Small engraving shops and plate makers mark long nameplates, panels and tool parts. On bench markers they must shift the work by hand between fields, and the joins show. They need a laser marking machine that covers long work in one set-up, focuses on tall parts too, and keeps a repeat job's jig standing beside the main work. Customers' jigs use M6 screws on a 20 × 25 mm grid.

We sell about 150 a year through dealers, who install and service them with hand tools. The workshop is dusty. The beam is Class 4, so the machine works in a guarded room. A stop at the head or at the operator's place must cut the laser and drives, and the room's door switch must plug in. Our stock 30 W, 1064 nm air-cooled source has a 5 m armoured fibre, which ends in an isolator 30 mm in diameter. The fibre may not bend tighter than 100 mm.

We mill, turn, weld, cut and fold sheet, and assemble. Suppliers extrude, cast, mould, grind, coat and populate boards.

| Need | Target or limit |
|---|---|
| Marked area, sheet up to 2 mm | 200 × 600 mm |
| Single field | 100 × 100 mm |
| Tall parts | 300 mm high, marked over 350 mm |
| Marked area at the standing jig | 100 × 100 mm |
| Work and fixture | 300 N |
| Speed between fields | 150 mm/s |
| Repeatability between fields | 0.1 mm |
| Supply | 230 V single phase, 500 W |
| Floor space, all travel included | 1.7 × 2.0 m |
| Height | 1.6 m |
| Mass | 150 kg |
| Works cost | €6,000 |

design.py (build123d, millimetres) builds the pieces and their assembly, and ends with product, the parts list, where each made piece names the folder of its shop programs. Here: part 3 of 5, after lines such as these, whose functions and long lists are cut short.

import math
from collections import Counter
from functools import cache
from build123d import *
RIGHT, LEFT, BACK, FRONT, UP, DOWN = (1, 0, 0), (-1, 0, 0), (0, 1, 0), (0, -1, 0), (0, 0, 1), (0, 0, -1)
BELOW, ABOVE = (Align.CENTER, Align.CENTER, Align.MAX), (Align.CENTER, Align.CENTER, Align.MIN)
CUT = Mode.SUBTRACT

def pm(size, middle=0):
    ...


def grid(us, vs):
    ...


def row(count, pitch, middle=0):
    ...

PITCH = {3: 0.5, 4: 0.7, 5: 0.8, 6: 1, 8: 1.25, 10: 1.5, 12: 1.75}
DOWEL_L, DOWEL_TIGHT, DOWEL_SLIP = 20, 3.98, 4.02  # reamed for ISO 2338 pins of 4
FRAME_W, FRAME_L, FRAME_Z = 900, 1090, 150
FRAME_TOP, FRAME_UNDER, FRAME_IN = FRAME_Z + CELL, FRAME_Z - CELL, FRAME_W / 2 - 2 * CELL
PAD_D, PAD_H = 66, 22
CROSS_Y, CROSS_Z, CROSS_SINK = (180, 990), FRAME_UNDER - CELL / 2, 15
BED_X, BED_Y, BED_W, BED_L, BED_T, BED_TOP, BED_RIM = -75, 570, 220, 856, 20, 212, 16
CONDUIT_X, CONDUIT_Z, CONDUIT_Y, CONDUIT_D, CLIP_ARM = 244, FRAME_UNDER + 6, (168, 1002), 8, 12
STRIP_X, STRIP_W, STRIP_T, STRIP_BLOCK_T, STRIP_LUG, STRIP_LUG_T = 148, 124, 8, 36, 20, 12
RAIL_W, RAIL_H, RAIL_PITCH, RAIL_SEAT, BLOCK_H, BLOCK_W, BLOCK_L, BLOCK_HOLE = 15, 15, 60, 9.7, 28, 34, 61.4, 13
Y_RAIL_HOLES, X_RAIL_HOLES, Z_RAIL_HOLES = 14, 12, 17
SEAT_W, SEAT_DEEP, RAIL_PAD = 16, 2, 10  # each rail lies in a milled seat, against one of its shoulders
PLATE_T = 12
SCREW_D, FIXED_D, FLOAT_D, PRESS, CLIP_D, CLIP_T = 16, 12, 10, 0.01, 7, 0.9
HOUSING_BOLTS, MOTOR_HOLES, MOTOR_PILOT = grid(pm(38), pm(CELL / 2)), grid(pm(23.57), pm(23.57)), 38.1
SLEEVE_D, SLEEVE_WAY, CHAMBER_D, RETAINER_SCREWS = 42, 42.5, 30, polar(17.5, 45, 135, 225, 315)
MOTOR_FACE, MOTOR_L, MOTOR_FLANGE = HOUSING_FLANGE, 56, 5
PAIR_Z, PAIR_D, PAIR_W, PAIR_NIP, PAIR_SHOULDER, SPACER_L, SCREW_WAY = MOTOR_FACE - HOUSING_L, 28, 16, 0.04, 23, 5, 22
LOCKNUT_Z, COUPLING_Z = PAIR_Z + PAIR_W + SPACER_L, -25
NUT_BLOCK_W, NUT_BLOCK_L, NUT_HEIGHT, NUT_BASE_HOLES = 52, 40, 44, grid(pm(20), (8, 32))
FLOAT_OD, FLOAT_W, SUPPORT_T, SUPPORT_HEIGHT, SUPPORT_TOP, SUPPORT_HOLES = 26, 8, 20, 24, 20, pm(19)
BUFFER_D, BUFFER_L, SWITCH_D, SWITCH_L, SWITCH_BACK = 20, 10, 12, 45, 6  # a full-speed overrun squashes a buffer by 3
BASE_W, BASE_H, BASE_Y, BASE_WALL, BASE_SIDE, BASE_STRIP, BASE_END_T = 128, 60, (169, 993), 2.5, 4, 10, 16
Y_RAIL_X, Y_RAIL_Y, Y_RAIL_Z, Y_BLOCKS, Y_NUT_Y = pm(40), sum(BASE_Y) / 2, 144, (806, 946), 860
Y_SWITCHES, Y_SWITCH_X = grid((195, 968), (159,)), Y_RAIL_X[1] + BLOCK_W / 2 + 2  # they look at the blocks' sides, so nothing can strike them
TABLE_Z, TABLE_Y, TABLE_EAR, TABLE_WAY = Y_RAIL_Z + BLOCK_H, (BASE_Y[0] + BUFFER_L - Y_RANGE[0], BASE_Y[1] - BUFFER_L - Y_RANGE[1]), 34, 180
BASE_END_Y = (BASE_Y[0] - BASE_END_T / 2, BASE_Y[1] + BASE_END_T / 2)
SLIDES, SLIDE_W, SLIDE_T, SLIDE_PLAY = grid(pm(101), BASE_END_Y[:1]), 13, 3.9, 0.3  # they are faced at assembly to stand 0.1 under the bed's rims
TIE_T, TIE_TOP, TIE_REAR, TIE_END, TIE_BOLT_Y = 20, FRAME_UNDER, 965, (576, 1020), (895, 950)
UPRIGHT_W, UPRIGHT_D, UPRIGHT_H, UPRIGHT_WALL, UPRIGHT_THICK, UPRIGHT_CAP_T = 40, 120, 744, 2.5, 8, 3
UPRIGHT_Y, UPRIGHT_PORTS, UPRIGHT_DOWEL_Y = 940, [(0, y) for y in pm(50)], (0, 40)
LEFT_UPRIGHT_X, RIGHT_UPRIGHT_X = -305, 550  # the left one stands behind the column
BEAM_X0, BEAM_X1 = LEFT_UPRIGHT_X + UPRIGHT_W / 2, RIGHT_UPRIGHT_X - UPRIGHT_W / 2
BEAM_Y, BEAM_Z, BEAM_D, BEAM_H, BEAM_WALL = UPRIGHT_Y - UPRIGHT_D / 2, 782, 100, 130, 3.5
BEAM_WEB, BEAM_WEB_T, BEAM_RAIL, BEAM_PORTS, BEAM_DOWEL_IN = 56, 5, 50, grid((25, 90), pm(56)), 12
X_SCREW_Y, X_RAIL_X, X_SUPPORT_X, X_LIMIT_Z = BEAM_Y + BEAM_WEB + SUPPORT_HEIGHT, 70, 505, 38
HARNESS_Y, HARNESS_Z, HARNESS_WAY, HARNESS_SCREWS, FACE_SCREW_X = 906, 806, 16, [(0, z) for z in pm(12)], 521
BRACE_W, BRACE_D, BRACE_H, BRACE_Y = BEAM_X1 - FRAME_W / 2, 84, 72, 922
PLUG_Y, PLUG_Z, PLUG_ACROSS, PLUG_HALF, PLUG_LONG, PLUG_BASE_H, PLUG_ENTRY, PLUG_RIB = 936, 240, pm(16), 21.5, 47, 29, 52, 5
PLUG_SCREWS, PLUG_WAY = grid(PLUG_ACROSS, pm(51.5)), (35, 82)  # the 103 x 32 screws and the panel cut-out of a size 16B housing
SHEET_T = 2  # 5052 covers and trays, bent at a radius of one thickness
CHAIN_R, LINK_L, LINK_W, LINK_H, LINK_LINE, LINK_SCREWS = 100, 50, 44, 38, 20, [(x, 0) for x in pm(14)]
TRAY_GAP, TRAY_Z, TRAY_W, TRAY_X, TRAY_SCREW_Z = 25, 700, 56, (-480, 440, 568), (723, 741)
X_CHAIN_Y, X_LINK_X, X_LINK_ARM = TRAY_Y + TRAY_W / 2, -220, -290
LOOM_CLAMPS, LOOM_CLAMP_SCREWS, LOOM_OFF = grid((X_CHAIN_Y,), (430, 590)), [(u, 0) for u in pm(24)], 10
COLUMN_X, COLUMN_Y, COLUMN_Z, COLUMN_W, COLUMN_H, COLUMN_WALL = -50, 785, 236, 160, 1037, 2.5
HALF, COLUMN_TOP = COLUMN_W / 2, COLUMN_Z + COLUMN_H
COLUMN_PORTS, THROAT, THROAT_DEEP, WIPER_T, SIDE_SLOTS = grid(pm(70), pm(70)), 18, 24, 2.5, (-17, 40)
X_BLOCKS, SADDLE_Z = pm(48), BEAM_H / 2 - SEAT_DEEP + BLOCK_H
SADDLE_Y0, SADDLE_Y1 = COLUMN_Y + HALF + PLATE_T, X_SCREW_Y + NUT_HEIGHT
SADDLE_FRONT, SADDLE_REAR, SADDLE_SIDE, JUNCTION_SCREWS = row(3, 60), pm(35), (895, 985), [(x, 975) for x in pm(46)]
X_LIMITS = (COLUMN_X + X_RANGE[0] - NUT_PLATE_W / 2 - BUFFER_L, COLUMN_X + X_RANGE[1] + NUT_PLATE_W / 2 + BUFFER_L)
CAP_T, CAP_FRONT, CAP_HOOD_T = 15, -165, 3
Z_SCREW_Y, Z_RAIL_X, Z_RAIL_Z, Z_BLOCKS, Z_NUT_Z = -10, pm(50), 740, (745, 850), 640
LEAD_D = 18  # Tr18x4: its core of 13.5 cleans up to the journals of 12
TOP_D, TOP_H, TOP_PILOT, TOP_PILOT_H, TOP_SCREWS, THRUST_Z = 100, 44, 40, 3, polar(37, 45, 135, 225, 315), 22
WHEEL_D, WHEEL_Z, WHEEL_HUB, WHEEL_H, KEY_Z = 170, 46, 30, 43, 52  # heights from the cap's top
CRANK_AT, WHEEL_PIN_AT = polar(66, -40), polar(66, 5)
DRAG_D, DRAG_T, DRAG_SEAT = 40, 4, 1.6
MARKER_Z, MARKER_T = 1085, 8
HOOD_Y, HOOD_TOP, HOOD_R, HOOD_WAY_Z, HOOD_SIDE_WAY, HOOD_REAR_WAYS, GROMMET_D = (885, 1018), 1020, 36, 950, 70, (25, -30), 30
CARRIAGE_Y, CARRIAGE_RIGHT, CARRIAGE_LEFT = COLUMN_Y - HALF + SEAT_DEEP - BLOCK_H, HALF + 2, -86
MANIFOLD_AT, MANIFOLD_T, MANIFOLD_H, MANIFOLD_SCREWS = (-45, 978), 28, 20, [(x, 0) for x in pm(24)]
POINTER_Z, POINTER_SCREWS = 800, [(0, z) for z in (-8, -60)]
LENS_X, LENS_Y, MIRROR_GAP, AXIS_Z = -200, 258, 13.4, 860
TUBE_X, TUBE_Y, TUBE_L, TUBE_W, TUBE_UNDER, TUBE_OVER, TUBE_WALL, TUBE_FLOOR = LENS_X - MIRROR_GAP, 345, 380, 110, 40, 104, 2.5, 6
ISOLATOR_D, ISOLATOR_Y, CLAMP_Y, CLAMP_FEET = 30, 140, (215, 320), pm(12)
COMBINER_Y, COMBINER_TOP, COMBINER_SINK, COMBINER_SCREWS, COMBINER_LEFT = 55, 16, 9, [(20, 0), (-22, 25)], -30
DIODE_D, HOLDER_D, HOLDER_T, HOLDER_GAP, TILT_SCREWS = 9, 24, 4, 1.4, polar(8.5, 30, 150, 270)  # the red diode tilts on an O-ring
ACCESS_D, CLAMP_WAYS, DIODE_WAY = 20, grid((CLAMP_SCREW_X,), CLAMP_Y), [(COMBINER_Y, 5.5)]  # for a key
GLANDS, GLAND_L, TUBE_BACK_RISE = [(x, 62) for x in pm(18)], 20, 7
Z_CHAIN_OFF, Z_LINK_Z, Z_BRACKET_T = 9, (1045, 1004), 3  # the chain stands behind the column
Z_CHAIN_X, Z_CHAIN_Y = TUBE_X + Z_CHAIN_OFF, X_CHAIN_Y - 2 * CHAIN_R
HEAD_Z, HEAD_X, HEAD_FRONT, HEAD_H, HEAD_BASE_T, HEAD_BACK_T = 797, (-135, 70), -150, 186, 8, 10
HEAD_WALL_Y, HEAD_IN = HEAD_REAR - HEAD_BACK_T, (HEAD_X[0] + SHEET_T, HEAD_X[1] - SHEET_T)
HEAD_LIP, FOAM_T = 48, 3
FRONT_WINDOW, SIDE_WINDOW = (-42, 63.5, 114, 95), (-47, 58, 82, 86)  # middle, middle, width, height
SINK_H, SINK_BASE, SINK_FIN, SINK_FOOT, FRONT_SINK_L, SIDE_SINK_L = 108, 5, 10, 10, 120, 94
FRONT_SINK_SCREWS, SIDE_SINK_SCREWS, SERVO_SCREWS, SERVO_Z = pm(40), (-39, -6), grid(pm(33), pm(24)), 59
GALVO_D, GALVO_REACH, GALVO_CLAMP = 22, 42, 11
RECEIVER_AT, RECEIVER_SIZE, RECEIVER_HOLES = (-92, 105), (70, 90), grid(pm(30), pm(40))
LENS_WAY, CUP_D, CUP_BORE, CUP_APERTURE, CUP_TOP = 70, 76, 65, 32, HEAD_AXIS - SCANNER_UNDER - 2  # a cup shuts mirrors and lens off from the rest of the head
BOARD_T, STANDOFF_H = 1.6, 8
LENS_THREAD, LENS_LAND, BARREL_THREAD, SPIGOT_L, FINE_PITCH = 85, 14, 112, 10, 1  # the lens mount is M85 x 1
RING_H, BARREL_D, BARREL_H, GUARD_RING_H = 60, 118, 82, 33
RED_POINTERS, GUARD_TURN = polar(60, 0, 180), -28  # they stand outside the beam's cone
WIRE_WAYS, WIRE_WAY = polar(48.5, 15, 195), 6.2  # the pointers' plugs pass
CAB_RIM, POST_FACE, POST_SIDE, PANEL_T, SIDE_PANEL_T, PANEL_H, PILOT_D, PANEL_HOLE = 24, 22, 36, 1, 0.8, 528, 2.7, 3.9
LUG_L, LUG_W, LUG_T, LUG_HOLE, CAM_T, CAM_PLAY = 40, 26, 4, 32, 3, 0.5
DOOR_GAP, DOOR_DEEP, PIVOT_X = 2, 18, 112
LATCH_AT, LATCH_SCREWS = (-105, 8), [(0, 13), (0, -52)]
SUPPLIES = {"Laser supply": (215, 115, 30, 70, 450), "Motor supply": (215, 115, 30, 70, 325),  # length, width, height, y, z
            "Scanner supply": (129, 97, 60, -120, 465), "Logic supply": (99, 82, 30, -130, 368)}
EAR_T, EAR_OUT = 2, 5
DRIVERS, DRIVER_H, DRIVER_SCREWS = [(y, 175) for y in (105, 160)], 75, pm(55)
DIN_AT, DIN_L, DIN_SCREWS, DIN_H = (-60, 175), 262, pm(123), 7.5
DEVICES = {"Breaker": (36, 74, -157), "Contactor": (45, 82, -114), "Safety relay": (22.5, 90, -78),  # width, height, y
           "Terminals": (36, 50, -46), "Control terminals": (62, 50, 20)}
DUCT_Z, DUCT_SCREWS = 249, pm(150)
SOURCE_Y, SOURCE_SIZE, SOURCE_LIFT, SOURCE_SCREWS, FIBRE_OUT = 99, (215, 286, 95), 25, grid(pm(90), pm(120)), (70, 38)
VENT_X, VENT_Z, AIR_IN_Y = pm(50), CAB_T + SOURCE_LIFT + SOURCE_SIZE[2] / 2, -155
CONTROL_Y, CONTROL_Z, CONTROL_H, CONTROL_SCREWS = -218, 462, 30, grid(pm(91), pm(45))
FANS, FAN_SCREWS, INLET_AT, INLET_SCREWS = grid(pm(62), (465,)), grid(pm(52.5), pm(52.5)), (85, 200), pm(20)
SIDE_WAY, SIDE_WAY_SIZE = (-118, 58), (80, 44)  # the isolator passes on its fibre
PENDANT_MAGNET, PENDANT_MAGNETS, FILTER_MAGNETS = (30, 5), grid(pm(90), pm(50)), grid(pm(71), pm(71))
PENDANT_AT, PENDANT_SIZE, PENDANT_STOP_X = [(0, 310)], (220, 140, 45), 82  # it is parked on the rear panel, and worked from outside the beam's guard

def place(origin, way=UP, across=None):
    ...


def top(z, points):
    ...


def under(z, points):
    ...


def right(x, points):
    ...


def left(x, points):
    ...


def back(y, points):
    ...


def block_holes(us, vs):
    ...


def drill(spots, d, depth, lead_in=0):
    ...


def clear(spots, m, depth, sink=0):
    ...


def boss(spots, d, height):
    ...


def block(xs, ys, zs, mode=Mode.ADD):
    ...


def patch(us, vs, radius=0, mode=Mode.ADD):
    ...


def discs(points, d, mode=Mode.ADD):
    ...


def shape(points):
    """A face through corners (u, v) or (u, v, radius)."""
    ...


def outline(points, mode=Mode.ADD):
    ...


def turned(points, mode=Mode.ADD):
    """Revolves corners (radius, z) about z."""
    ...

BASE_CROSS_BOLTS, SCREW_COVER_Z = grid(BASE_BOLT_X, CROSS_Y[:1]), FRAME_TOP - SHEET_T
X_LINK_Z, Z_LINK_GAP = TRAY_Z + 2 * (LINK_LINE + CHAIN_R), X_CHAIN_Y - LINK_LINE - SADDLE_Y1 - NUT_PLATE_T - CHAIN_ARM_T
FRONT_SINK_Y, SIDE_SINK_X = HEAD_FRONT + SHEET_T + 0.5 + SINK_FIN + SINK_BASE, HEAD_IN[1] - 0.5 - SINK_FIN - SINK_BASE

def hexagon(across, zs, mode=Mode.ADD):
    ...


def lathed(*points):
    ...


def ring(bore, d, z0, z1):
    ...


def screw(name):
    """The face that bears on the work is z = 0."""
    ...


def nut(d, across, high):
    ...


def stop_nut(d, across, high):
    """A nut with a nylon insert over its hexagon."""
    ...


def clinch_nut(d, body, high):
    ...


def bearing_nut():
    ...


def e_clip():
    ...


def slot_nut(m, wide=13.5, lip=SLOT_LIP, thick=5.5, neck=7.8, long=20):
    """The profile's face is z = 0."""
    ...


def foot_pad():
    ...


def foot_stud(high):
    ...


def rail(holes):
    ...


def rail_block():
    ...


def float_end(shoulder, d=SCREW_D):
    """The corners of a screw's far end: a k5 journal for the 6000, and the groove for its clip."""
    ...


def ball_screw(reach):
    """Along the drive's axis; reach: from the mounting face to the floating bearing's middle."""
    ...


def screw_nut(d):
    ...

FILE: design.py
CAP_TOP = COLUMN_TOP + CAP_T
TOP_LOCK_Z = THRUST_Z + 9


def lead_screw():
    """The cap's top is z = 0."""
    seat, step, end = (FIXED_D + PRESS) / 2, 8 - TOP_PILOT_H, WHEEL_Z + WHEEL_HUB - 1
    with BuildPart() as part:
        turned([*float_end(COLUMN_Z - CAP_TOP, LEAD_D), (LEAD_D / 2, -TOP_PILOT_H - 2), (8, -TOP_PILOT_H), (seat, -TOP_PILOT_H), (seat, step), (FIXED_D / 2, step + 1),
                (FIXED_D / 2, WHEEL_Z), (FLOAT_D / 2, WHEEL_Z), (FLOAT_D / 2, end), (0, end)])
        block((3.2, 6), pm(1.5), (KEY_Z, KEY_Z + 14), CUT)
        drill(top(end, [(0, 0)]), 4, 9)
    return part.part


def wheel_key():
    with BuildPart() as part:
        block((3.2, 6.2), pm(1.5), (KEY_Z, KEY_Z + 14))
    return part.part


def handwheel():
    r = WHEEL_D / 2
    with BuildPart() as part:
        turned([(FLOAT_D / 2 + 0.02, 0), (20, 0), (24, 6), (r - 18, 2, 10), (r, 10, 14), (r, WHEEL_H - 10, 14), (r - 12, WHEEL_H, 5), (r - 30, WHEEL_H, 5), (r - 42, WHEEL_HUB, 5), (FLOAT_D / 2 + 0.02, WHEEL_HUB)])
        block((0, 6.4), pm(1.5), (0, WHEEL_HUB), CUT)
        with PolarLocations(r + 0.5, 60):  # the ribs round its rim
            Cylinder(2, WHEEL_H - 15, align=ABOVE, mode=CUT)
        drill(top(WHEEL_H, CRANK_AT), 8, 14)
        drill(top(WHEEL_H, WHEEL_PIN_AT), 5.1, 12)
    return part.part


def jaws(mode):
    with Locations(*[(x, 0, 11) for x in pm(9)]):
        Box(5, 6, 9, align=ABOVE, mode=mode)


def coupling():
    """The screw's hub with the spider."""
    with BuildPart() as part:
        add(ring(FLOAT_D, 25, 0, 20))
        jaws(CUT)
    return part.part


def motor_hub():
    """It is clamped on the motor's shaft first, and plugs into the spider."""
    with BuildPart() as part:
        add(ring(8, 25, 20, 30))
        jaws(Mode.ADD)
    return part.part


def stepper():
    """NEMA 23: its face is z = 0, and the shaft points to -z."""
    with BuildPart() as part:
        with BuildSketch():
            RectangleRounded(56.4, 56.4, 4)
        extrude(amount=MOTOR_L)
        with Locations(*[(x * 1.06, y * 1.06, MOTOR_FLANGE) for x, y in MOTOR_HOLES]):
            Box(13, 13, MOTOR_L, align=ABOVE, mode=CUT)
        Cylinder(MOTOR_PILOT / 2, 1.6, align=BELOW)
        drill(under(0, MOTOR_HOLES), 5, MOTOR_FLANGE)
        drill(under(-1.6, [(0, 0)]), 8.1, 50)
        drill(under(13, [(0, 0)]), 30.4, 28)  # the rotor's room
    return part.part


def pipe_clip():
    """Its seat is z = 0, and the pipe runs along y."""
    r = CONDUIT_Z - FRAME_UNDER
    with BuildPart() as part:
        with BuildSketch(Plane.XZ):
            discs([(0, r)], 2 * r)
            patch((0, CLIP_ARM + 6), (0, EAR_T))
            discs([(0, r)], CONDUIT_D, CUT)
        extrude(amount=6, both=True)
        clear(under(0, [(CLIP_ARM, 0)]), 5, EAR_T)
    return part.part


def slab(xs, ys, zs):
    with BuildPart() as part:
        block(xs, ys, zs)
    return part.part


def harness_clamp():
    """Its seat is z = 0, and the harness runs along y."""
    high = HARNESS_Y - BEAM_Y - BEAM_WALL
    with BuildPart() as part:
        block(pm(17), pm(6), (0, high + 8))
        drill(back(6, [(0, high)]), 10, 12)
        drill(under(0, [p[::-1] for p in HARNESS_SCREWS]), 5, 8)
    return part.part


def loom_clamp():
    """Its seat is z = 0, and the cables run along y."""
    with BuildPart() as part:
        block(pm(30), pm(7), (0, 2 * LOOM_OFF))
        block(pm(18), pm(7), pm(4, LOOM_OFF), CUT)
        drill(under(0, LOOM_CLAMP_SCREWS), 4, 8)
    return part.part


def buffer():
    return lathed((0, BUFFER_L), (BUFFER_D / 2, BUFFER_L, 1), (BUFFER_D / 2, 0), (3, 0), (3, -6), (0, -6))


def chain_end():
    """Its seat is z = 0, and the chain leaves toward +x."""
    with BuildPart() as part:
        with BuildSketch(Plane.YZ):
            patch(pm(LINK_W / 2), (0, LINK_H), 2)
            patch(pm(LINK_W / 2 - 4), (7, LINK_H - 3), 3, CUT)
        extrude(amount=LINK_L / 2, both=True)
        drill(under(0, LINK_SCREWS), 4, 7)
    return part.part


def plug_base():
    with BuildPart() as part:
        block(pm(PLUG_HALF), pm(56.5), (0, 3))
        block(pm(PLUG_HALF), pm(PLUG_LONG), (0, PLUG_BASE_H))
        clear(top(3, PLUG_SCREWS), 4, 3)
        block(pm(PLUG_WAY[0] / 2), pm(PLUG_WAY[1] / 2), (0, 12), CUT)  # the insert's terminals lie over the cut-out
    return part.part


PLUG_GLAND = left(-PLUG_HALF - 6, [(0, PLUG_ENTRY)])


def plug_hood():
    low, high = PLUG_BASE_H, PLUG_BASE_H + 45
    with BuildPart() as part:
        with BuildSketch(Plane.YZ):
            outline([(-PLUG_LONG, low), (PLUG_LONG, low), (PLUG_LONG, high, 20), (-PLUG_LONG, high, 6)])
        extrude(amount=PLUG_HALF, both=True)
        block(pm(PLUG_HALF - 3), pm(30), (low, high - 6), CUT)
        boss(left(-PLUG_HALF, [(0, PLUG_ENTRY)]), 32, 6)
        drill(PLUG_GLAND, 25, 9)
        for y in (-14, 0, 14):
            block(pm(23), pm(1, y), (high - 2, high + 1), CUT)
    return part.part


def wiper():
    with BuildPart() as part:
        block(pm(WIPER_T / 2), (0, THROAT_DEEP), (0, COLUMN_H))
    return part.part


def oiler():
    return lathed((1.5, -7), (4, -7), (4, 0), (8, 0), (8, 6), (24, 6, 4), (27, 20), (27, 60), (4, 60), (4, 71), (10, 72, 4), (10, 90, 8), (0, 90), (0, 58), (25, 58), (25, 20), (1.5, 9))


def junction_strip():
    with BuildPart() as part:
        block(pm(52), pm(14), (0, EAR_T))
        block(pm(40), pm(14), (0, 26))
        clear(top(EAR_T, [(x, 0) for x, _ in JUNCTION_SCREWS]), 4, EAR_T)
    return part.part


def isolator():
    r = ISOLATOR_D / 2
    return lathed((0, 0), (11, 0), (11, 40), (r, 44), (r, 205), (7, 209), (5, 232), (0, 232))


def gland(thread, bore):
    with BuildPart() as part:
        turned([(0, -9), (thread / 2, -9), (thread / 2, 0), (thread / 2 + 1, 0), (thread / 2 + 1, GLAND_L, 4), (0, GLAND_L)])
        hexagon(thread + 4, (0, 5))
        drill(top(GLAND_L, [(0, 0)]), bore, GLAND_L + 9)
    return part.part


def galvo():
    """Its shoulder is z = 0, and the shaft points to +z."""
    return lathed((0, -22), (15, -22), (15, 0), (GALVO_D / 2 - 0.01, 0), (GALVO_D / 2 - 0.01, 25), (2.05, 25), (2.05, -10), (0, -10))


def galvo_rotor():
    with BuildPart() as part:
        turned([(0, -9.9), (2, -9.9), (2, 25.1), (3.5, 25.1), (3.5, 31), (0, 31)])
        block((-1, 0), pm(4), (28, 31), CUT)
    return part.part


def galvo_mirror():
    with BuildPart() as part:
        with BuildSketch(Plane.YZ):
            outline([(-4, 28), (4, 28), (7, 32), (7, 52), (4, 56), (-4, 56), (-7, 52), (-7, 32)])
        extrude(amount=-1)
    return part.part


def servo_board():
    with BuildPart() as part:
        block(pm(37.5), pm(27.5), (0, EAR_T))
        block(pm(28), pm(26), (0, 18))
        for x in pm(16):
            block(pm(8, x), pm(4), (0, 26))
        clear(top(EAR_T, SERVO_SCREWS), 3, EAR_T)
    return part.part


def lens():
    r = LENS_THREAD / 2
    with BuildPart() as part:
        turned([(23, 10), (27, 10), (33, 0), (33, -2), (r, -2), (r, -LENS_LAND), (45, -LENS_LAND), (45, -40), (38, -40), (38, -37), (39, -37), (39, -27), (37, -27),
                (23, 0), (23, 1), (24, 1), (24, 9), (23, 9)])
        block(pm(45), pm(1), (-40, -38), CUT)  # for the lens spanner
    return part.part


def sink_seal(length):
    """A strip over a heat sink's ends and top, between its base and the cover: it shuts the fins' channels off from the head."""
    with BuildPart() as part:
        with BuildSketch(Plane.XZ):
            patch(pm(length / 2 + FOAM_T), (0, SINK_H + FOAM_T))
            patch(pm(length / 2), (0, SINK_H), mode=CUT)
        extrude(amount=SINK_BASE + SINK_FIN + 2)
    return part.part


def o_ring():
    with BuildPart() as part:
        Torus(5.9, 0.9)
    return part.part


def standoff():
    with BuildPart() as part:
        hexagon(5.5, (0, STANDOFF_H))
        Cylinder(1.5, 5, align=BELOW)
        drill(top(STANDOFF_H, [(0, 0)]), 3, 6)
    return part.part


def button(collar):
    """A 22 switch; its collar bears on z = 0."""
    return lathed((0, collar), (14, collar, 1.5), (14, 0), (11, 0), (11, -16), (10, -16), (10, -46), (0, -46))


def supply(long, wide, high, *_):
    with BuildPart() as part:
        block(pm(long / 2), pm(wide / 2), (0, high))
        block(pm(long / 2 + 2 * EAR_OUT), pm(7), (0, EAR_T))
        block((-long / 2, 18 - long / 2), pm(wide / 2), (high - 10, high), CUT)  # the terminal shelf
        with Locations(*[(x, 0, high) for x in row(6, 9, 10)]):
            Box(4, wide - 24, 1, align=BELOW, mode=CUT)
        clear(top(EAR_T, grid(pm(long / 2 + EAR_OUT), (0,))), 4, EAR_T)
    return part.part


def stepper_driver():
    with BuildPart() as part:
        block(pm(60), pm(17), (0, EAR_T))
        block(pm(49), pm(17), (0, DRIVER_H - 10))
        for x in pm(24):
            block(pm(18, x), pm(5), (0, DRIVER_H))
        clear(top(EAR_T, grid(DRIVER_SCREWS, (0,))), 4, EAR_T)
    return part.part


def din_rail():
    """The 35 x 7.5 top hat of EN 60715."""
    half = [(13.5, 0), (13.5, DIN_H - 1), (17.5, DIN_H - 1), (17.5, DIN_H), (12.5, DIN_H), (12.5, 1)]
    with BuildPart() as part:
        extrude(Plane.YZ * shape(half + [(-u, v) for u, v in half[::-1]]), amount=DIN_L / 2, both=True)
        clear(top(1, grid(DIN_SCREWS, (0,))), 4, 1)
    return part.part


def din_device(wide, high, *_):
    """Clips over the rail's edges; its terminals lie on the two shoulders."""
    half = [(17.55, DIN_H), (17.55, DIN_H - 1.05), (16.9, DIN_H - 1.05), (18, 3), (40, 3), (40, high - 18), (22, high - 18), (22, high)]
    with BuildPart() as part:
        extrude(Plane.YZ * shape(half + [(-u, v) for u, v in half[::-1]]), amount=wide / 2, both=True)
    return part.part


def wire_duct():
    with BuildPart() as part:
        block(pm(190), pm(12.5), (0, 40))
        block(pm(190), pm(11), (EAR_T, 40), CUT)
        with Locations(*[(x, 0, 12) for x in row(19, 20)]):
            Box(8, 25, 28, align=ABOVE, mode=CUT)
        clear(top(EAR_T, grid(DUCT_SCREWS, (0,))), 4, EAR_T)
    return part.part


def laser_source():
    w, d, h = SOURCE_SIZE
    with BuildPart() as part:
        Box(w, d, h, align=ABOVE)
        drill(back(d / 2, grid(VENT_X, (h / 2,))), 76, 3)
        drill(under(0, SOURCE_SCREWS), 5, 10)
    return part.part


def vent_seal():
    """The rear panel presses it on the source's back, so that the warm air can only leave through the slots."""
    w, _, h = SOURCE_SIZE
    with BuildPart() as part:
        with BuildSketch():
            Rectangle(w, h)
            Rectangle(w - 16, h - 16, mode=CUT)
        extrude(amount=10)
    return part.part


def air_filter():
    with BuildPart() as part:
        with BuildSketch():
            RectangleRounded(150, 150, 4)
            with GridLocations(22, 22, 6, 6):
                Rectangle(20, 20, mode=CUT)
            discs(FILTER_MAGNETS, 6, CUT)
        extrude(amount=2)
    return part.part


def controller():
    with BuildPart() as part:
        block(pm(96), pm(52), (0, 6))
        block(pm(85), pm(52), (0, CONTROL_H))
        drill(under(0, CONTROL_SCREWS), 3, 5)
    return part.part


def pendant():
    """Its magnets are on z = 0; beside the screen stand the stop button, the start button and the emission lamp."""
    w, h, t = PENDANT_SIZE
    with BuildPart() as part:
        with BuildSketch():
            RectangleRounded(w, h, 12)
        extrude(amount=t)
        block(pm(77, -26), pm(43), (t - 1, t), CUT)
        drill(under(0, PENDANT_MAGNETS), *PENDANT_MAGNET)
        boss(top(t, [(PENDANT_STOP_X, 10)]), 22, 4)
        boss(top(t, [(PENDANT_STOP_X, 45)]), 12, 4)
    return part.part


def mushroom():
    return lathed((0, 0), (8, 0), (8, 6), (18, 6), (18, 15, 3), (10, 19, 10), (0, 19))


def cable_plug():
    """GX16, as it stands on its socket."""
    return lathed((0, -2), (6.45, -2), (6.45, 8), (8, 8), (8, 3), (9.5, 3), (9.5, 14), (7, 14), (7, 34, 2), (0, 34))

def fan():
    with BuildPart() as part:
        with BuildSketch():
            RectangleRounded(120, 120, 6)
            Circle(58, mode=CUT)
            Circle(22)
            with PolarLocations(40, 7):
                Rectangle(40, 9)
        extrude(amount=25)
        clear(under(0, FAN_SCREWS), 4, 25)
    return part.part


def mains_inlet():
    """IEC 60320 C14; its flange bears on z = 0 from behind."""
    with BuildPart() as part:
        block(pm(25), pm(24), (-4, 0))
        block(pm(14), pm(23.5), (-45, 4))
        block(pm(12), (-2, 17), (-12, 4), CUT)
        clear(top(0, grid(INLET_SCREWS, (0,))), 3, 4)
    return part.part


def grommet(long, wide, t=SIDE_PANEL_T, skin=0):
    with BuildPart() as part:
        for grow, z0, z1 in ((5, 0, 2), (0, -t, 0), (3, -t - 2, -t), (-5, -t - 2, 2 - skin)):
            with BuildSketch(Plane.XY.offset(z0)):
                SlotOverall(long + grow, wide + grow) if long > wide else Circle((wide + grow) / 2)
            extrude(amount=z1 - z0, mode=CUT if grow < 0 else Mode.ADD)
    return part.part


CAM_IN = DOOR_DEEP + LUG_T + CAM_PLAY


def latch_plate():
    with BuildPart() as part:
        with BuildSketch():
            patch(pm(10), (-60, 20), 4)
        extrude(amount=5)
        Cylinder(5.9, CAM_IN - 0.1, align=BELOW)
        drill(top(5, [(0, 0)]), 8.1, CAM_IN + 5)
        drill(under(0, LATCH_SCREWS), 3, 4.5)
    return part.part


def latch_handle():
    with BuildPart() as part:
        with BuildSketch(Plane.XY.offset(5.1)):
            patch(pm(6), (-48, 7), 4)
        extrude(amount=3)
        boss(top(-CAM_IN, [(0, 0)]), 8, CAM_IN + 6)
        block(pm(3), pm(3), (0.2 - CAM_IN - CAM_T, -CAM_IN))
        drill(under(0.2 - CAM_IN - CAM_T, [(0, 0)]), 4, 10)
        block(pm(0.8), pm(3), (4, 9), CUT)  # the keyhole
    return part.part


def female(d, spots, depth, pitch=None):
    return [{"male": False, "d": d, "pitch": pitch or PITCH[d], "from": list(s.position), "to": list((s * Pos(0, 0, -depth)).position)} for s in spots]


def male(d, z0, z1, pitch=None):
    return [{"male": True, "d": d, "pitch": pitch or PITCH[d], "from": [0, 0, z0], "to": [0, 0, z1]}]


# ======== The list of pieces
PLATE, PROFILE, SHEET, STEEL, THIN = "aluminium 6061-T6", "aluminium 6063-T6", "aluminium 5052-H32", "mild steel S235", "steel DC01"
SILVER, BLACK, GOLD = "anodised aluminium", "#18181a anodised aluminium", "#e3c400 anodised aluminium"
WHITE, GREY, BLUE, GREEN, PALE = "#ececee paint", "#b9bcbc paint", "#0560dc paint", "#9ab7a3 paint", "#d6c8cc paint"
MADE = {
    "Front member": (PROFILE, SILVER), "Side member": (PROFILE, SILVER), "Rear member": (PROFILE, SILVER),
    "Leg wrap": (STEEL, GREEN), "Leg shelf": (STEEL, GREEN), "Leg sole": (STEEL, GREEN), "Corner cap": (SHEET, SILVER),
    "Front cross": (PROFILE, SILVER), "Rear cross": (PROFILE, SILVER), "Conduit": (PROFILE, SILVER), "Bed": (PLATE, BLACK),
    "Fixture strip": (PLATE, SILVER), "Strip bearer": (PLATE, SILVER), "Strip block": (PLATE, SILVER),
    "Table base": (PROFILE, SILVER), "Base end": (PLATE, SILVER), "Screw cover": (SHEET, SILVER), "Table carriage": (PLATE, SILVER), "Table nut housing": (PLATE, SILVER),
    "Retainer": (PLATE, BLACK), "Drive housing": (PLATE, BLACK), "Bearing spacer": ("free-cutting steel 11SMnPb30", "blackened steel"),
    "Screw support": (PLATE, SILVER), "Nut housing": (PLATE, SILVER), "Limit bracket": (PROFILE, SILVER),
    "Tie plate": (PLATE, SILVER), "Knee": (SHEET, WHITE), "Knee cleat": (PLATE, WHITE), "Left upright": (PROFILE, WHITE), "Right upright": (PROFILE, WHITE),
    "Upright cap": (SHEET, WHITE), "Upright brace": (PLATE, SILVER), "Beam": (PROFILE, WHITE), "Motor cover": (SHEET, WHITE), "Cable guard": (SHEET, PALE), "Chain tray": (SHEET, WHITE),
    "Saddle": (PLATE, BLACK), "X plate": (PLATE, BLACK), "Nut plate": (PLATE, BLACK), "Chain arm": (SHEET, BLACK), "Hood wrap": (SHEET, "black paint"), "Hood cheek": (SHEET, "black paint"),
    "Column": (PROFILE, WHITE), "Column foot": (PLATE, WHITE), "Side plate": (SHEET, WHITE), "Column cap": (PLATE, WHITE), "Cap hood": (SHEET, WHITE), "Cap cheek": (SHEET, WHITE),
    "Bearing housing": (PLATE, BLACK), "Z stop": (PLATE, SILVER), "Height scale": ("stainless steel 304", "stainless steel"), "Height marker": (PLATE, SILVER),
    "Z nut block": (PLATE, BLACK), "Z carriage": (PLATE, WHITE), "Shelf gusset": (PLATE, WHITE), "Shelf": (PLATE, BLACK), "Oil manifold": (PLATE, SILVER), "Height pointer": (SHEET, SILVER),
    "Beam tube": (PROFILE, WHITE), "Tube front": (PLATE, WHITE), "Tube back": (PLATE, BLACK), "Neck": (PLATE, SILVER), "Head bracket": (PLATE, WHITE),
    "Optics sled": (PLATE, BLACK), "Isolator clamp": (PLATE, BLACK), "Combiner mount": (PLATE, BLACK), "Diode holder": (SHEET, BLACK),
    "Link bracket": (SHEET, BLACK), "Cable sleeve": ("acetal (POM)", "black plastic"), "Lens cup": (PLATE, BLACK),
    "Head base": (PLATE, WHITE), "Head back": (PLATE, WHITE), "Head cover": (SHEET, WHITE), "Head flap": (SHEET, WHITE), "Head front": (SHEET, WHITE),
    "Front heat sink": (PROFILE, BLACK), "Side heat sink": (PROFILE, BLACK), "Scanner block": (PLATE, BLACK),
    "Lens ring": (PLATE, BLACK), "Barrel": (PLATE, GOLD), "Guard ring": (PLATE, BLACK), "Receiver board": ("FR4", "green plastic"), "Input board": ("FR4", "green plastic"),
    "Cabinet top": (THIN, GREY), "Cabinet floor": (THIN, GREY), "Front post": (THIN, GREY), "Rear post": (THIN, GREY), "Weld lug": (STEEL, GREY),
    "Right panel": (THIN, BLUE), "Left panel": (THIN, BLUE), "Rear panel": (THIN, GREY), "Door": (THIN, BLUE), "Latch cam": (STEEL, "zinc steel"),
    "Mounting plate": (SHEET, "aluminium"), "Controller panel": (SHEET, GREY), "Cabinet strap": (SHEET, GREY),
}
SCREWS = {  # those on the axes and in the head are set with medium thread lock
    "Leg bolt": "ISO4762 M8x16", "Corner screw": "ISO7380 M5x12", "Cross bolt": "ISO4762 M8x35", "Bed screw": "ISO10642 M6x35", "Bed plug": "ISO10642 M6x12", "Clip screw": "ISO7380 M5x10",
    "Base bolt": "ISO4762 M6x35", "End screw": "ISO4762 M5x20", "Cover screw": "ISO10642 M3x8", "Frame bolt": "ISO4762 M8x20", "Brace bolt": "ISO4762 M8x80", "Strap bolt": "ISO4762 M6x16",
    "Knee screw": "ISO7380 M4x10", "Cleat screw": "ISO4762 M4x25", "Harness screw": "ISO7380 M5x10", "Loom screw": "ISO7380 M4x8", "Column plug": "ISO7380 M5x6",
    "Link screw": "ISO7380 M4x10", "Spacer screw": "ISO7380 M4x20", "Barrel screw": "ISO4026 M4x4",
    "Strip screw": "ISO10642 M6x20", "Bearer screw": "ISO4762 M4x35", "Strip bolt": "ISO4762 M6x22", "Rail screw": "ISO4762 M4x20", "Block screw": "ISO4762 M4x12", "Housing bolt": "ISO4762 M6x20", "Retainer screw": "ISO4762 M3x10",
    "Motor screw": "ISO4762 M4x12", "Flange screw": "ISO4762 M5x20", "X support bolt": "ISO4762 M5x50", "Limit bolt": "ISO4762 M8x20",
    "Tie bolt": "ISO4762 M8x30", "Tie screw": "ISO4762 M6x25", "Y nut screw": "ISO4762 M5x16", "X nut screw": "ISO4762 M5x20", "Beam bolt": "ISO4762 M8x20", "Brace screw": "ISO4762 M6x16",
    "Upright cap screw": "ISO7380 M8x16", "Motor cover screw": "ISO7380 M4x8", "Guard screw": "ISO7380 M5x10", "Tray screw": "ISO7380 M5x35", "Chain screw": "ISO7380 M4x8", "Plug screw": "ISO4762 M4x8",
    "Saddle screw": "ISO4762 M6x16", "Nut plate screw": "ISO4762 M6x25", "Column screw": "ISO4762 M6x22", "Chain arm screw": "ISO7380 M5x12", "Hood screw": "ISO7380 M5x10", "Junction screw": "ISO7380 M4x10",
    "Foot bolt": "ISO4762 M8x30", "Cap bolt": "ISO4762 M8x25", "Side screw": "ISO7380 M5x12", "Cap hood screw": "ISO10642 M3x10", "Top screw": "ISO4762 M6x50", "Wheel screw": "ISO4762 M4x8",
    "Stop screw": "ISO4762 M6x14", "Marker screw": "ISO4762 M4x14", "Tongue screw": "ISO4762 M6x16", "Gusset screw": "ISO4762 M6x25", "Shelf screw": "ISO4762 M6x16", "Manifold screw": "ISO4762 M4x30",
    "Pointer screw": "ISO7380 M4x10", "Tube screw": "ISO4762 M5x20", "Tube end screw": "ISO4762 M5x16", "Neck screw": "ISO4762 M4x20", "Head neck screw": "ISO4762 M4x12", "Bracket screw": "ISO4762 M5x20",
    "Sled screw": "ISO7380 M5x12", "Clamp screw": "ISO4762 M4x25", "Clamp foot screw": "ISO10642 M4x12", "Combiner screw": "ISO4762 M4x40", "Diode screw": "ISO4762 M3x12", "Base screw": "ISO7380 M4x16", "Ring screw": "ISO10642 M4x16",
    "Head screw": "ISO7380 M3x8", "Servo screw": "ISO4762 M3x6", "Scanner screw": "ISO4762 M4x20", "Galvo screw": "ISO4026 M4x10", "Board screw": "ISO7380 M3x6", "Guard ring screw": "ISO4026 M4x10",
    "Panel screw": "TAPPING 3.5x6.5", "Source screw": "ISO7380 M5x35", "Strap screw": "ISO7380 M4x10", "Lug screw": "ISO7380 M4x8", "Unit screw": "ISO7380 M4x8", "Controller screw": "ISO7380 M3x6",
    "Fan screw": "ISO7380 M4x35", "Inlet screw": "ISO7380 M3x10", "Earth screw": "ISO7380 M5x10", "Latch screw": "ISO7380 M3x5", "Cam screw": "ISO7380 M4x8",
}
MID = [(0, 0)]
BALL_SET, LEAD_SET, STEPPER = "SFU1605 ball screw with nut, ends machined", "Tr18x4 lead screw with bronze nut, ends machined", "NEMA 23 stepper motor 57x56, 1.2 N m, 3 A"
PAIR, THRUST, GALVO = "7001 DF angular contact bearing pair 12x28x16", "51101 thrust ball bearing 12x26x9", "galvanometer motor with optical position sensor, 10 mm aperture, 15 V 3 A"
FOOT, PLUG, OILER, LENS = "levelling foot 66 with M12 stud", "heavy-duty connector, size 16B, keyed, 16 A", "drip oiler 120 ml with needle valve, M8", "f-theta lens 1064 nm with protective window, F 290, 90x50, M85x1, working distance 330"
STOP, LATCH = "emergency stop switch 22 mm, two break contacts, 250 V 10 A", "quarter-turn panel latch with key lock and inner stops"
PENDANT = "operator pendant with 7-inch touch screen, emergency stop with two break contacts, start button, emission lamp and 5 m lead with GX16 plug, 5 V 5 W"
FOAM = "self-adhesive closed-cell EPDM foam "
SUPPLY = "enclosed power supply with terminal cover and mounting brackets, 230 V to "
Y_REACH, X_REACH = FRAME_L - BASE_END_Y[0], X_SUPPORT_X - LEFT_UPRIGHT_X + UPRIGHT_W / 2
LOCK_THREAD = male(FIXED_D, LOCKNUT_Z - 1, LOCKNUT_Z + 10, 1)
BOUGHT = {  # how it is drawn, its name in the trade, finish, material, grams, threads
    "T-nut M8": (lambda: slot_nut(8), "T-nut M8, slot 8", "zinc steel", "steel", 9, female(8, top(-2, MID), 7.5)),
    "T-nut M6": (lambda: slot_nut(6), "T-nut M6, slot 8", "zinc steel", "steel", 11, female(6, top(-2, MID), 7.5)),
    "T-nut M5": (lambda: slot_nut(5), "T-nut M5, slot 8", "zinc steel", "steel", 12, female(5, top(-2, MID), 7.5)),
    "T-nut M4": (lambda: slot_nut(4, 10, COLUMN_WALL, 3.5, 5.8, 12), "T-nut M4, slot 6", "zinc steel", "steel", 3, female(4, top(-1.25, MID), 4.75)),
    "Foot pad": (foot_pad, FOOT, "black rubber", "PA6", 70), "Leg stud": (lambda: foot_stud(95), FOOT, "zinc steel", "steel", 80, male(12, 95, PAD_H + 6)),
    "Cabinet stud": (lambda: foot_stud(58), FOOT, "zinc steel", "steel", 48, male(12, 58, PAD_H + 6)), "Foot nut": (lambda: nut(12, 18, 6), "ISO4035 M12"),
    "Weld nut": (lambda: nut(12, 19, 10), "DIN 929 weld nut M12", "steel", "mild steel S235", 14, female(12, under(0, MID), 10)),
    "Y rail": (lambda: rail(Y_RAIL_HOLES), "HGR15 profile rail, 820 long", "steel", "bearing steel 100Cr6", 1190),
    "X rail": (lambda: rail(X_RAIL_HOLES), "HGR15 profile rail, 700 long", "steel", "bearing steel 100Cr6", 1015),
    "Z rail": (lambda: rail(Z_RAIL_HOLES), "HGR15 profile rail, 1000 long", "steel", "bearing steel 100Cr6", 1450),
    "Rail block": (rail_block, "HGH15CA linear guide ball block, preloaded ZA, with wipers", "steel", "bearing steel 100Cr6", 180, female(4, top(BLOCK_H, block_holes((0,), (0,))), 6)),
    "Y ball screw": (lambda: ball_screw(Y_REACH), BALL_SET, "steel", "steel", 1240, LOCK_THREAD), "X ball screw": (lambda: ball_screw(X_REACH), BALL_SET, "steel", "steel", 1100, LOCK_THREAD),
    "Ball nut": (lambda: screw_nut(SCREW_D), BALL_SET, "steel", "steel", 180),
    "Lead screw": (lead_screw, LEAD_SET, "blackened steel", "steel", 1760, male(FIXED_D, TOP_LOCK_Z - 1, WHEEL_Z, 1) + female(4, top(WHEEL_Z + WHEEL_HUB - 1, MID), 9)),
    "Lead nut": (lambda: screw_nut(LEAD_D), LEAD_SET, "bronze", "phosphor bronze", 210),
    "Pair inner": (lambda: ring(FIXED_D, 18, 0, PAIR_W), PAIR, "steel", "steel", 16), "Pair outer": (lambda: ring(18.1, PAIR_D, 0, PAIR_W), PAIR, "steel", "steel", 30),
    "Float inner": (lambda: ring(FLOAT_D, 15.1, 0, FLOAT_W), "BEARING 6000"), "Float outer": (lambda: ring(15.7, FLOAT_OD, 0, FLOAT_W), "BEARING 6000"),
    "Top inner": (lambda: ring(FIXED_D, 17.1, 0, 8), "BEARING 6001"), "Top outer": (lambda: ring(17.7, PAIR_D, 0, 8), "BEARING 6001"),
    "Thrust seat": (lambda: ring(13, 26, 0, 5.95), THRUST, "steel", "steel", 14), "Thrust washer": (lambda: ring(FIXED_D, 26, 6, 9), THRUST, "steel", "steel", 8),
    "Locknut": (bearing_nut, "GUK self-locking bearing nut M12x1", "zinc steel", "steel", 10, female(FIXED_D, under(0, MID), 7.6, 1)), "Bearing clip": (e_clip, "DIN6799 7"),
    "Coupling": (coupling, "clamp hub with spider for a plug-in jaw coupling 25x30, no backlash, bore 10, 3 N m", "aluminium", "aluminium", 19),
    "Motor hub": (motor_hub, "clamp hub for a plug-in jaw coupling 25x30, bore 8", "aluminium", "aluminium", 15),
    "Dowel": (lambda: ring(0, 4, 0, DOWEL_L), "ISO2338 4x20"), "Strap washer": (lambda: ring(6.4, 12, 0, 1.6), "ISO7089 M6"),
    "Pipe clip": (pipe_clip, "rubber-lined P-clip for 8 pipe", "zinc steel", "steel", 6),
    "Bed slide": (lambda: slab(pm(SLIDE_W / 2), pm(BASE_END_T / 2), (0, SLIDE_T)), "graphite-filled PTFE slide pad 13x16x4", "black plastic", "PTFE", 1.7),
    "Harness clamp": (harness_clamp, "split cable clamp block for 10, with two M5 inserts", "black plastic", "PA6", 14, female(5, under(0, [p[::-1] for p in HARNESS_SCREWS]), 8)),
    "Loom clamp": (loom_clamp, "split cable clamp block with rubber jaws 36x8, with two M4 inserts", "black plastic", "PA6", 16, female(4, under(0, LOOM_CLAMP_SCREWS), 8)),
    "Drag ring": (lambda: ring(CHAMBER_D + 1, DRAG_D, 0, DRAG_T), "self-adhesive felt ring 31x40x4", "black felt", "felt", 1),
    "Limit nut": (lambda: nut(SWITCH_D, 18, 6), "ISO4035 M12x1"), "Tube washer": (lambda: ring(5.3, 10, 0, 1), "ISO7089 M5"),
    "Stop nut M3": (lambda: stop_nut(3, 5.5, 4), "ISO10511 M3"), "Stop nut M4": (lambda: stop_nut(4, 7, 5), "ISO10511 M4"),
    "Clinch nut M3": (lambda: clinch_nut(3, 6.3, 1.5), "CLINCH M3"), "Clinch nut M4": (lambda: clinch_nut(4, 7.9, 2), "CLINCH M4"),
    "Stepper": (stepper, STEPPER, "black paint", "steel", 540), "Stepper rotor": (lambda: lathed((0, -21), (4, -21), (4, 14), (15, 14), (15, 40), (4, 40), (4, 48), (0, 48)), STEPPER, "steel", "steel", 160),
    "Limit switch": (lambda: ring(0, SWITCH_D, 0, SWITCH_L), "inductive proximity switch M12x1, flush, factor 1, range 8, NPN break contact, 24 V 10 mA", "nickel", "brass", 24, male(SWITCH_D, 0, SWITCH_L, 1)),
    "Buffer": (buffer, "rubber buffer 20x10, 85 Shore A, with M6 stud", "black rubber", "rubber", 8, male(6, 0, -6)),
    "Chain end": (chain_end, "end link of an opening energy chain 28x36, R100, with brass inserts and strain-relief comb", "black plastic", "PA6-GF30", 38, female(4, under(0, LINK_SCREWS), 7)),
    "Tray spacer": (lambda: ring(5.3, 12, 0, TRAY_GAP), "spacer 12x5.3x25", "aluminium", "aluminium", 6),
    "Source spacer": (lambda: ring(5.3, 16, 0, SOURCE_LIFT), "spacer 16x5.3x25", "aluminium", "aluminium", 12),
    "Link spacer": (lambda: ring(4.3, 12, 0, Z_LINK_GAP), "spacer 12x4.3x10", "aluminium", "aluminium", 3),
    "Plug base": (plug_base, PLUG, "black paint", "aluminium", 110), "Plug hood": (plug_hood, PLUG, "aluminium", "aluminium", 160, female(25, PLUG_GLAND, 9, 1.5)),
    "Wiper": (wiper, "self-adhesive felt wiper strip 24x2.5", "black felt", "felt", 18),
    "Handwheel": (handwheel, "disc handwheel 170, phenolic with steel hub, bore 10 with keyway", "black plastic", "bakelite", 680, female(8, top(WHEEL_H, CRANK_AT), 14)),
    "Crank handle": (lambda: lathed((0, -12), (4, -12), (4, 0), (7, 0), (7, 72, 2), (0, 72)), "revolving handle 14x72, M8", "#4a4a48 plastic", "steel", 60, male(8, 0, -12)),  # its sleeve turns on its stud
    "Turn marker": (lambda: ring(0, 5, 0, 30), "ISO2338 5x30"), "Wheel key": (wheel_key, "DIN 6885 parallel key 3x3x14", "steel", "steel", 1),
    "Wheel washer": (lambda: ring(4.3, 16, 0, 1.5), "shaft end washer 4.3x16x1.5", "zinc steel", "steel", 2),
    "Oiler": (oiler, OILER, "#f2d900 plastic", "PA6", 150, male(8, 0, -7)), "Oiler lid": (lambda: lathed((4, 60), (28, 60), (28, 66), (12, 70), (4, 70)), OILER, "#3a2d24 plastic", "PA6", 15),
    "Oil fitting": (lambda: lathed((1.2, -4), (2.5, -4), (2.5, 0), (4, 0), (4, 14), (2, 14), (2, 2), (1.2, 2)), "push-in fitting M5 for 4 tube, with sealing ring", "nickel", "brass", 4, male(5, 0, -4)),
    "Junction strip": (junction_strip, "plug-in terminal strip, 18 poles, keyed, 8 A", "green plastic", "PA6", 60),
    "Isolator": (isolator, "output isolator with collimator, 30 W, spliced to the source's fibre", "#b8963c anodised aluminium", "aluminium", 600),
    "Fibre gland": (lambda: gland(32, 7), "split cable gland M32x1.5", "black plastic", "PA6", 24, male(32, 0, -9, 1.5)),
    "Split gland": (lambda: gland(25, 9), "split cable gland M25x1.5", "black plastic", "PA6", 14, male(25, 0, -9, 1.5)),
    "Cable gland": (lambda: gland(16, 8), "cable gland M16x1.5", "black plastic", "PA6", 7, male(16, 0, -9, 1.5)),
    "Combiner glass": (lambda: ring(0, 25, 0, 1), "beam combiner 25x1, passes 1064 nm, reflects 650 nm", "clear", "glass", 1.3),
    "Red diode": (lambda: ring(0, DIODE_D, 0, 20), "red laser diode module 650 nm, 5 V 30 mA", "brass", "brass", 6), "Diode spring": (o_ring, "ORING 10x1.8"),
    "Access plug": (lambda: grommet(ACCESS_D, ACCESS_D, TUBE_WALL, 1), "blind grommet 20", "black rubber", "rubber", 1.5),
    "Wire bung": (lambda: lathed((1.5, -6), (WIRE_WAY / 2, -6), (WIRE_WAY / 2 + 0.3, 0), (4.5, 0), (4.5, 2), (1.5, 2)), "split rubber bung 6 for two wires", "black rubber", "rubber", 0.3),
    "Cup seal": (lambda: ring(CUP_APERTURE, CUP_D, 0, FOAM_T), FOAM + "ring 32x76x3", "black rubber", "foam", 1.5),
    "Front seal": (lambda: sink_seal(FRONT_SINK_L), FOAM + "strip 16x3, 342 long", "black rubber", "foam", 2.5),
    "Side seal": (lambda: sink_seal(SIDE_SINK_L), FOAM + "strip 16x3, 316 long", "black rubber", "foam", 2.3),
    "Flap seal": (lambda: slab((0, FOAM_T), (HEAD_FRONT + HEAD_LIP, HEAD_WALL_Y), pm(6)), FOAM + "strip 12x3, 146 long", "black rubber", "foam", 0.8),
    "Vent seal": (vent_seal, FOAM + "frame 215x95, 8x10", "black rubber", "foam", 8),
    "Air filter": (air_filter, "dust filter 150x150, nylon mesh", "black plastic", "PA6", 20),
    "Filter magnet": (lambda: ring(0, 6, 0, 2), "MAGNET 6x2"), "Pendant magnet": (lambda: ring(0, PENDANT_MAGNET[0], 0, PENDANT_MAGNET[1]), "MAGNET 30x5"),
    "Socket cap": (lambda: lathed((8, 3), (9.5, 3), (9.5, 11, 1), (0, 11), (0, 8), (8, 8)), "dust cap GX16", "nickel", "zinc", 5, female(16, under(3, MID), 5, 1)),
    "Galvo": (galvo, GALVO, BLACK, "steel", 115), "Galvo rotor": (galvo_rotor, GALVO, "steel", "steel", 5),
    "Mirror": (galvo_mirror, "scan mirror 14x28x1, 1064 nm", "chrome", "glass", 1),
    "Servo board": (servo_board, "galvo servo driver 75x55, XY2-100, 15 V 3 A", "green plastic", "FR4", 85),
    "Lens": (lens, LENS, BLACK, "aluminium", 240, male(LENS_THREAD, -2, -LENS_LAND, 1)),
    "Lens front glass": (lambda: ring(0, 78, -37, -27), LENS, "clear", "glass", 130), "Lens rear glass": (lambda: ring(0, 48, 1, 9), LENS, "clear", "glass", 40),
    "Red pointer": (lambda: lathed((0, -9), (4, -9), (4, 0), (11, 0), (11, 24, 6), (0, 24)), "red focus pointer in a ball mount, with 1.25 PicoBlade plug lead, M8, 650 nm, 5 V 30 mA", "black plastic", "aluminium", 18, male(8, 0, -9)),
    "Standoff": (standoff, "hexagon standoff M3x8, male-female", "brass", "brass", 2, male(3, 0, -5) + female(3, top(STANDOFF_H, MID), 6)),
    "Stop switch": (lambda: button(16), STOP, "black plastic", "PA6", 40, male(22, 0, -16, 1)),
    "Stop mushroom": (mushroom, STOP, "#e0142c plastic", "PA6", 12),
    "Stop ring": (lambda: ring(22.3, 44, 0, 1), "emergency stop backing ring 44", "#e0b030 plastic", "PC", 2),
    "Switch nut": (lambda: nut(22, 26, 6), "switch nut M22x1", "black plastic", "PA6", 2, female(22, under(0, MID), 6, 1)),
    "Key switch": (lambda: button(14), "key switch 22 mm, 250 V 10 A", "black plastic", "PA6", 45, male(22, 0, -16, 1)),
    "Pendant": (pendant, PENDANT, "dark grey plastic", "ABS", 650), "Pendant stop": (mushroom, PENDANT, "#e0142c plastic", "PA6", 12),
    "Pendant plug": (cable_plug, "cable plug GX16, 10 poles", "nickel", "zinc", 16, female(16, under(3, MID), 5, 1)),
    "Guard plug": (cable_plug, "cable plug GX16 with two links, which gives way to the guard's door switch", "nickel", "zinc", 16, female(16, under(3, MID), 5, 1)),
    "Laser supply": (lambda: supply(*SUPPLIES["Laser supply"]), SUPPLY + "24 V 14.6 A 350 W", "aluminium", "aluminium", 760),
    "Motor supply": (lambda: supply(*SUPPLIES["Motor supply"]), SUPPLY + "36 V 9.7 A 350 W", "aluminium", "aluminium", 760),
    "Scanner supply": (lambda: supply(*SUPPLIES["Scanner supply"]), SUPPLY + "dual 15 V 7 A 210 W", "aluminium", "aluminium", 680),
    "Logic supply": (lambda: supply(*SUPPLIES["Logic supply"]), SUPPLY + "5 V 4 A and 24 V 1 A, 45 W", "aluminium", "aluminium", 250),
    "Stepper driver": (stepper_driver, "DM542 stepper driver, 50 V 4.2 A, inputs 5 to 24 V", "black paint", "aluminium", 230),
    "DIN rail": (din_rail, "DIN rail 35x7.5, 262 long", "zinc steel", "steel", 88),
    "Breaker": (lambda: din_device(*DEVICES["Breaker"]), "circuit breaker, two poles, 230 V C10", "white plastic", "PA6 V0", 220),
    "Contactor": (lambda: din_device(*DEVICES["Contactor"]), "contactor 230 V 12 A with mirror contact, coil 24 V 3 W", "dark grey plastic", "PA6 V0", 330),
    "Safety relay": (lambda: din_device(*DEVICES["Safety relay"]), "two-channel safety relay with monitored start, three safety contacts and a break contact for signals, 24 V 2 W", "#e0c020 plastic", "PA6 V0", 170),
    "Terminals": (lambda: din_device(*DEVICES["Terminals"]), "rail terminal block, 6 ways, 230 V 24 A", "grey plastic", "PA6 V0", 66),
    "Control terminals": (lambda: din_device(*DEVICES["Control terminals"]), "two-level rail terminal block, 12 wide, 24 A, for the stop and scanner cables", "grey plastic", "PA6 V0", 110),
    "Wire duct": (wire_duct, "slotted wire duct 25x40", "#8fa6c0 plastic", "PVC", 70),
    "Laser source": (laser_source, "pulsed fibre laser source 1064 nm, 30 W out, 24 V 240 W, air cooled, with interlock input and 5 m armoured fibre", "aluminium", "aluminium", 5500, female(5, under(0, SOURCE_SCREWS), 10)),
    "Controller": (controller, "marking controller for a remote screen, XY2-100 and three step outputs, 5 V 10 W", "black plastic", "ABS", 300, female(3, under(0, CONTROL_SCREWS), 5)),
    "Fan": (fan, "fan 120x25, 24 V 3 W", "black plastic", "PBT-GF30", 150),
    "Mains inlet": (mains_inlet, "IEC C14 mains inlet socket with fuse and filter, 250 V 6 A", "black plastic", "PA6 V0", 80),
    "Socket": (lambda: lathed((0, -16), (8, -16), (8, 0), (9.5, 0), (9.5, 2), (8, 2), (8, 8), (6.5, 8), (6.5, -2), (0, -2)), "keyed panel socket GX16, 5 A", "nickel", "zinc", 12, male(16, 0, -14, 1) + male(16, 8, 2, 1)),
    "Socket nut": (lambda: nut(16, 24, 8), "ISO4035 M16x1"),
    "Hood grommet": (lambda: grommet(GROMMET_D, GROMMET_D, SHEET_T), "grommet 30", "black rubber", "rubber", 2),
    "Wall grommet": (lambda: grommet(HARNESS_WAY, HARNESS_WAY, UPRIGHT_WALL), "grommet 16", "black rubber", "rubber", 0.7),
    "Blind grommet": (lambda: grommet(GROMMET_D, GROMMET_D, SHEET_T, 1), "blind grommet 30", "black rubber", "rubber", 3),
    "Rear gland": (lambda: gland(32, 20), "cable gland M32x1.5 with an insert for four cables", "black plastic", "PA6", 24, male(32, 0, -9, 1.5)),
    "Gland nut": (lambda: nut(32, 36, 5), "gland nut M32x1.5", "black plastic", "PA6", 5, female(32, under(0, MID), 5, 1.5)), "Side grommet": (lambda: grommet(*SIDE_WAY_SIZE), "split oval grommet 80x44", "black rubber", "rubber", 9),
    "Earth stud": (lambda: lathed((0, 0), (4, 0), (4, 1), (2.5, 1), (2.5, 14), (0, 14)), "weld stud M5x14", "copper", "mild steel S235", 2, male(5, 14, 1)),
    "Earth lug": (lambda: ring(5.3, 12, 0, 1), "ring terminal M5 for the earth wires", "tin", "copper", 1), "Earth nut": (lambda: nut(5, 8, 4.7), "ISO4032 M5"),
    "Earth washer": (lambda: ring(5.3, 10, 0, 0.6), "DIN 6798 A toothed lock washer M5", "zinc steel", "steel", 0.3),
    "Lug washer": (lambda: ring(4.3, 8, 0, 0.5), "DIN 6798 A toothed lock washer M4", "zinc steel", "steel", 0.2),
    "Door pivot": (lambda: lathed((0, -5), (2, -5), (2, 0), (2.75, 0), (2.75, 4), (4.25, 4), (4.25, 6.4), (0, 6.4)), "DIN 923 shoulder screw M4x4", "zinc steel", "steel", 2, male(4, 0, -5)),
    "Door washer": (lambda: ring(6.4, 12, 0, 1.6), "NYLON M6"),
    "Latch plate": (latch_plate, LATCH, "#cfe6f2 plastic", "zinc", 50, female(3, under(0, LATCH_SCREWS), 4.5)),
    "Latch handle": (latch_handle, LATCH, "chrome", "zinc", 22, female(4, under(0.2 - CAM_IN - CAM_T, MID), 10)),
}
FINE_THREADS = {
    "Lens ring": female(LENS_THREAD, top(0, MID), LENS_LAND, 1) + female(BARREL_THREAD, under(2.5 - RING_H, MID), SPIGOT_L - 1.5, 1),
    "Barrel": male(BARREL_THREAD, BARREL_H / 2 + SPIGOT_L, BARREL_H / 2 + 2.5, 1),
}


def folder(name):
    return name.lower().replace(" ", "_")


@cache
def piece(name):
    body = globals()["make_" + folder(name)]() if name in MADE else screw(SCREWS[name]) if name in SCREWS else BOUGHT[name][0]()
    body.label = name
    return body


def copies(name, spots, *datums):
    return [datum * spot * piece(name) for datum in datums or [Pos()] for spot in spots]


# ======== Datums in the machine
CORNERS = [Pos(x, y, FRAME_UNDER) * Rot(0, 0, 90 * k) for k, (x, y) in enumerate([(-FRAME_W / 2, 0), (FRAME_W / 2, 0), (FRAME_W / 2, FRAME_L), (-FRAME_W / 2, FRAME_L)])]
STRIP_ENDS = [Pos(STRIP_X, y, FRAME_UNDER) * Rot(0, 0, turn) for y, turn in zip(CROSS_Y, (0, 180))]
PIPE_CLIPS = [Pos(CONDUIT_X, y, FRAME_UNDER) for y in CROSS_Y]
BASE, TABLE, SCREW_COVER = (Pos(BED_X, 0, z) for z in (FRAME_UNDER, TABLE_Z, SCREW_COVER_Z))
BASE_ENDS = [BASE * Pos(0, y, 0) * Rot(0, 0, turn) for y, turn in zip(BASE_END_Y, (0, 180))]
Y_RAILS = [place((BED_X + x, Y_RAIL_Y, Y_RAIL_Z), UP, BACK) for x in Y_RAIL_X]
Y_DRIVE, Y_NUT = place((BED_X, FRAME_L, FRAME_Z), BACK), place((BED_X, Y_NUT_Y, FRAME_Z), BACK)  # the motor lies behind the rear member
Y_SWITCH_AT = right(BED_X + Y_SWITCH_X, Y_SWITCHES)
TIE, BEAM, BRACE = Pos(0, 0, TIE_TOP), Pos(BEAM_X0, BEAM_Y, BEAM_Z), Pos(BEAM_X1, BRACE_Y, TIE_TOP)
UPRIGHTS = [Pos(x, UPRIGHT_Y, TIE_TOP) for x in (LEFT_UPRIGHT_X, RIGHT_UPRIGHT_X)]
X_RAILS = [place((X_RAIL_X, BEAM_Y + BEAM_RAIL, BEAM_Z + s * (BEAM_H / 2 - SEAT_DEEP)), (0, 0, s)) for s in pm(1)]
X_DRIVE, X_NUT = place((LEFT_UPRIGHT_X - UPRIGHT_W / 2, X_SCREW_Y, BEAM_Z), LEFT, UP), place((COLUMN_X - NUT_BLOCK_L / 2, X_SCREW_Y, BEAM_Z), RIGHT, UP)
X_BRACKETS = [place((x, BEAM_Y + BEAM_D, BEAM_Z + X_LIMIT_Z), BACK, way) for x, way in zip(X_LIMITS, (RIGHT, LEFT))]
X_SUPPORT, FLOATS = place((X_SUPPORT_X, X_SCREW_Y, BEAM_Z), RIGHT, DOWN), [Y_DRIVE * Pos(0, 0, -Y_REACH), X_DRIVE * Pos(0, 0, -X_REACH)]
PLUG_AT, HARNESS_AT = place((BEAM_X1, PLUG_Y, PLUG_Z), LEFT, FRONT), [(HARNESS_Y, HARNESS_Z)]
LOOM_AT = left(BEAM_X1 + UPRIGHT_W, LOOM_CLAMPS)
CHAIN_ENDS = [place((X_LINK_X, X_CHAIN_Y, TRAY_Z), UP, LEFT), place((COLUMN_X + X_LINK_ARM, X_CHAIN_Y, X_LINK_Z), DOWN, LEFT),
              *(place((Z_CHAIN_X, y - LINK_LINE, z), BACK, UP) for y, z in zip((X_CHAIN_Y, Z_CHAIN_Y), Z_LINK_Z))]
SADDLES = [Pos(COLUMN_X, SADDLE_Y0, BEAM_Z) * Rot(0, turn, 0) * Pos(0, 0, SADDLE_Z) for turn in (180, 0)]
SADDLE_TOP = BEAM_Z + SADDLE_Z + PLATE_T
HOOD = Pos(COLUMN_X, SADDLE_Y0, SADDLE_TOP)
X_PLATE, NUT_PLATE = Pos(COLUMN_X, COLUMN_Y + HALF, BEAM_Z), Pos(COLUMN_X, SADDLE_Y1, BEAM_Z)
COLUMN, CAP, MAST = Pos(COLUMN_X, COLUMN_Y, COLUMN_Z), Pos(COLUMN_X, COLUMN_Y, COLUMN_TOP), Pos(COLUMN_X, COLUMN_Y - HALF, 0)
Z_RAILS = [MAST * place((x, SEAT_DEEP, Z_RAIL_Z), FRONT, UP) for x in Z_RAIL_X]
Z_TOP, Z_NUT, Z_FOOT = (Pos(COLUMN_X, COLUMN_Y + Z_SCREW_Y, z) for z in (CAP_TOP, Z_NUT_Z, COLUMN_Z - FLOAT_W))
MARKER = Pos(COLUMN_X + HALF, COLUMN_Y + SIDE_SLOTS[0], MARKER_Z)
CARRIAGE, POINTER = Pos(COLUMN_X, CARRIAGE_Y, 0), Pos(COLUMN_X + CARRIAGE_RIGHT, CARRIAGE_Y - PLATE_T / 2, POINTER_Z)
MANIFOLD = Pos(COLUMN_X + MANIFOLD_AT[0], CARRIAGE_Y - PLATE_T, MANIFOLD_AT[1])

TUBE, HEAD, SCANNER = Pos(TUBE_X, TUBE_Y, AXIS_Z), Pos(LENS_X, LENS_Y, HEAD_Z), Pos(LENS_X, LENS_Y, AXIS_Z)
COMBINER, GUARD_RING = TUBE * Pos(0, COMBINER_Y, 0), HEAD * Pos(0, 0, -RING_H - BARREL_H) * Rot(0, 0, GUARD_TURN)
HOLDER, LINK_BRACKET = COMBINER * place((COMBINER_LEFT - HOLDER_GAP, 0, 0), LEFT), TUBE * Pos(0, TUBE_L, TUBE_OVER + TUBE_BACK_RISE)
SINKS = [HEAD * Pos(FRONT_WINDOW[0], FRONT_SINK_Y, HEAD_BASE_T), HEAD * Pos(SIDE_SINK_X, SIDE_WINDOW[0], HEAD_BASE_T) * Rot(0, 0, 90)]
SERVOS = [sink * place((0, 0, SERVO_Z), BACK) for sink in SINKS]
GALVOS = [SCANNER * place((-MIRROR_GAP, 0, GALVO_REACH), DOWN, (1, 1, 0)), SCANNER * place((0, -GALVO_REACH, 0), BACK, (-1, 0, -1))]
RECEIVER = HEAD * place((RECEIVER_AT[0], HEAD_WALL_Y - STANDOFF_H, RECEIVER_AT[1]), FRONT)
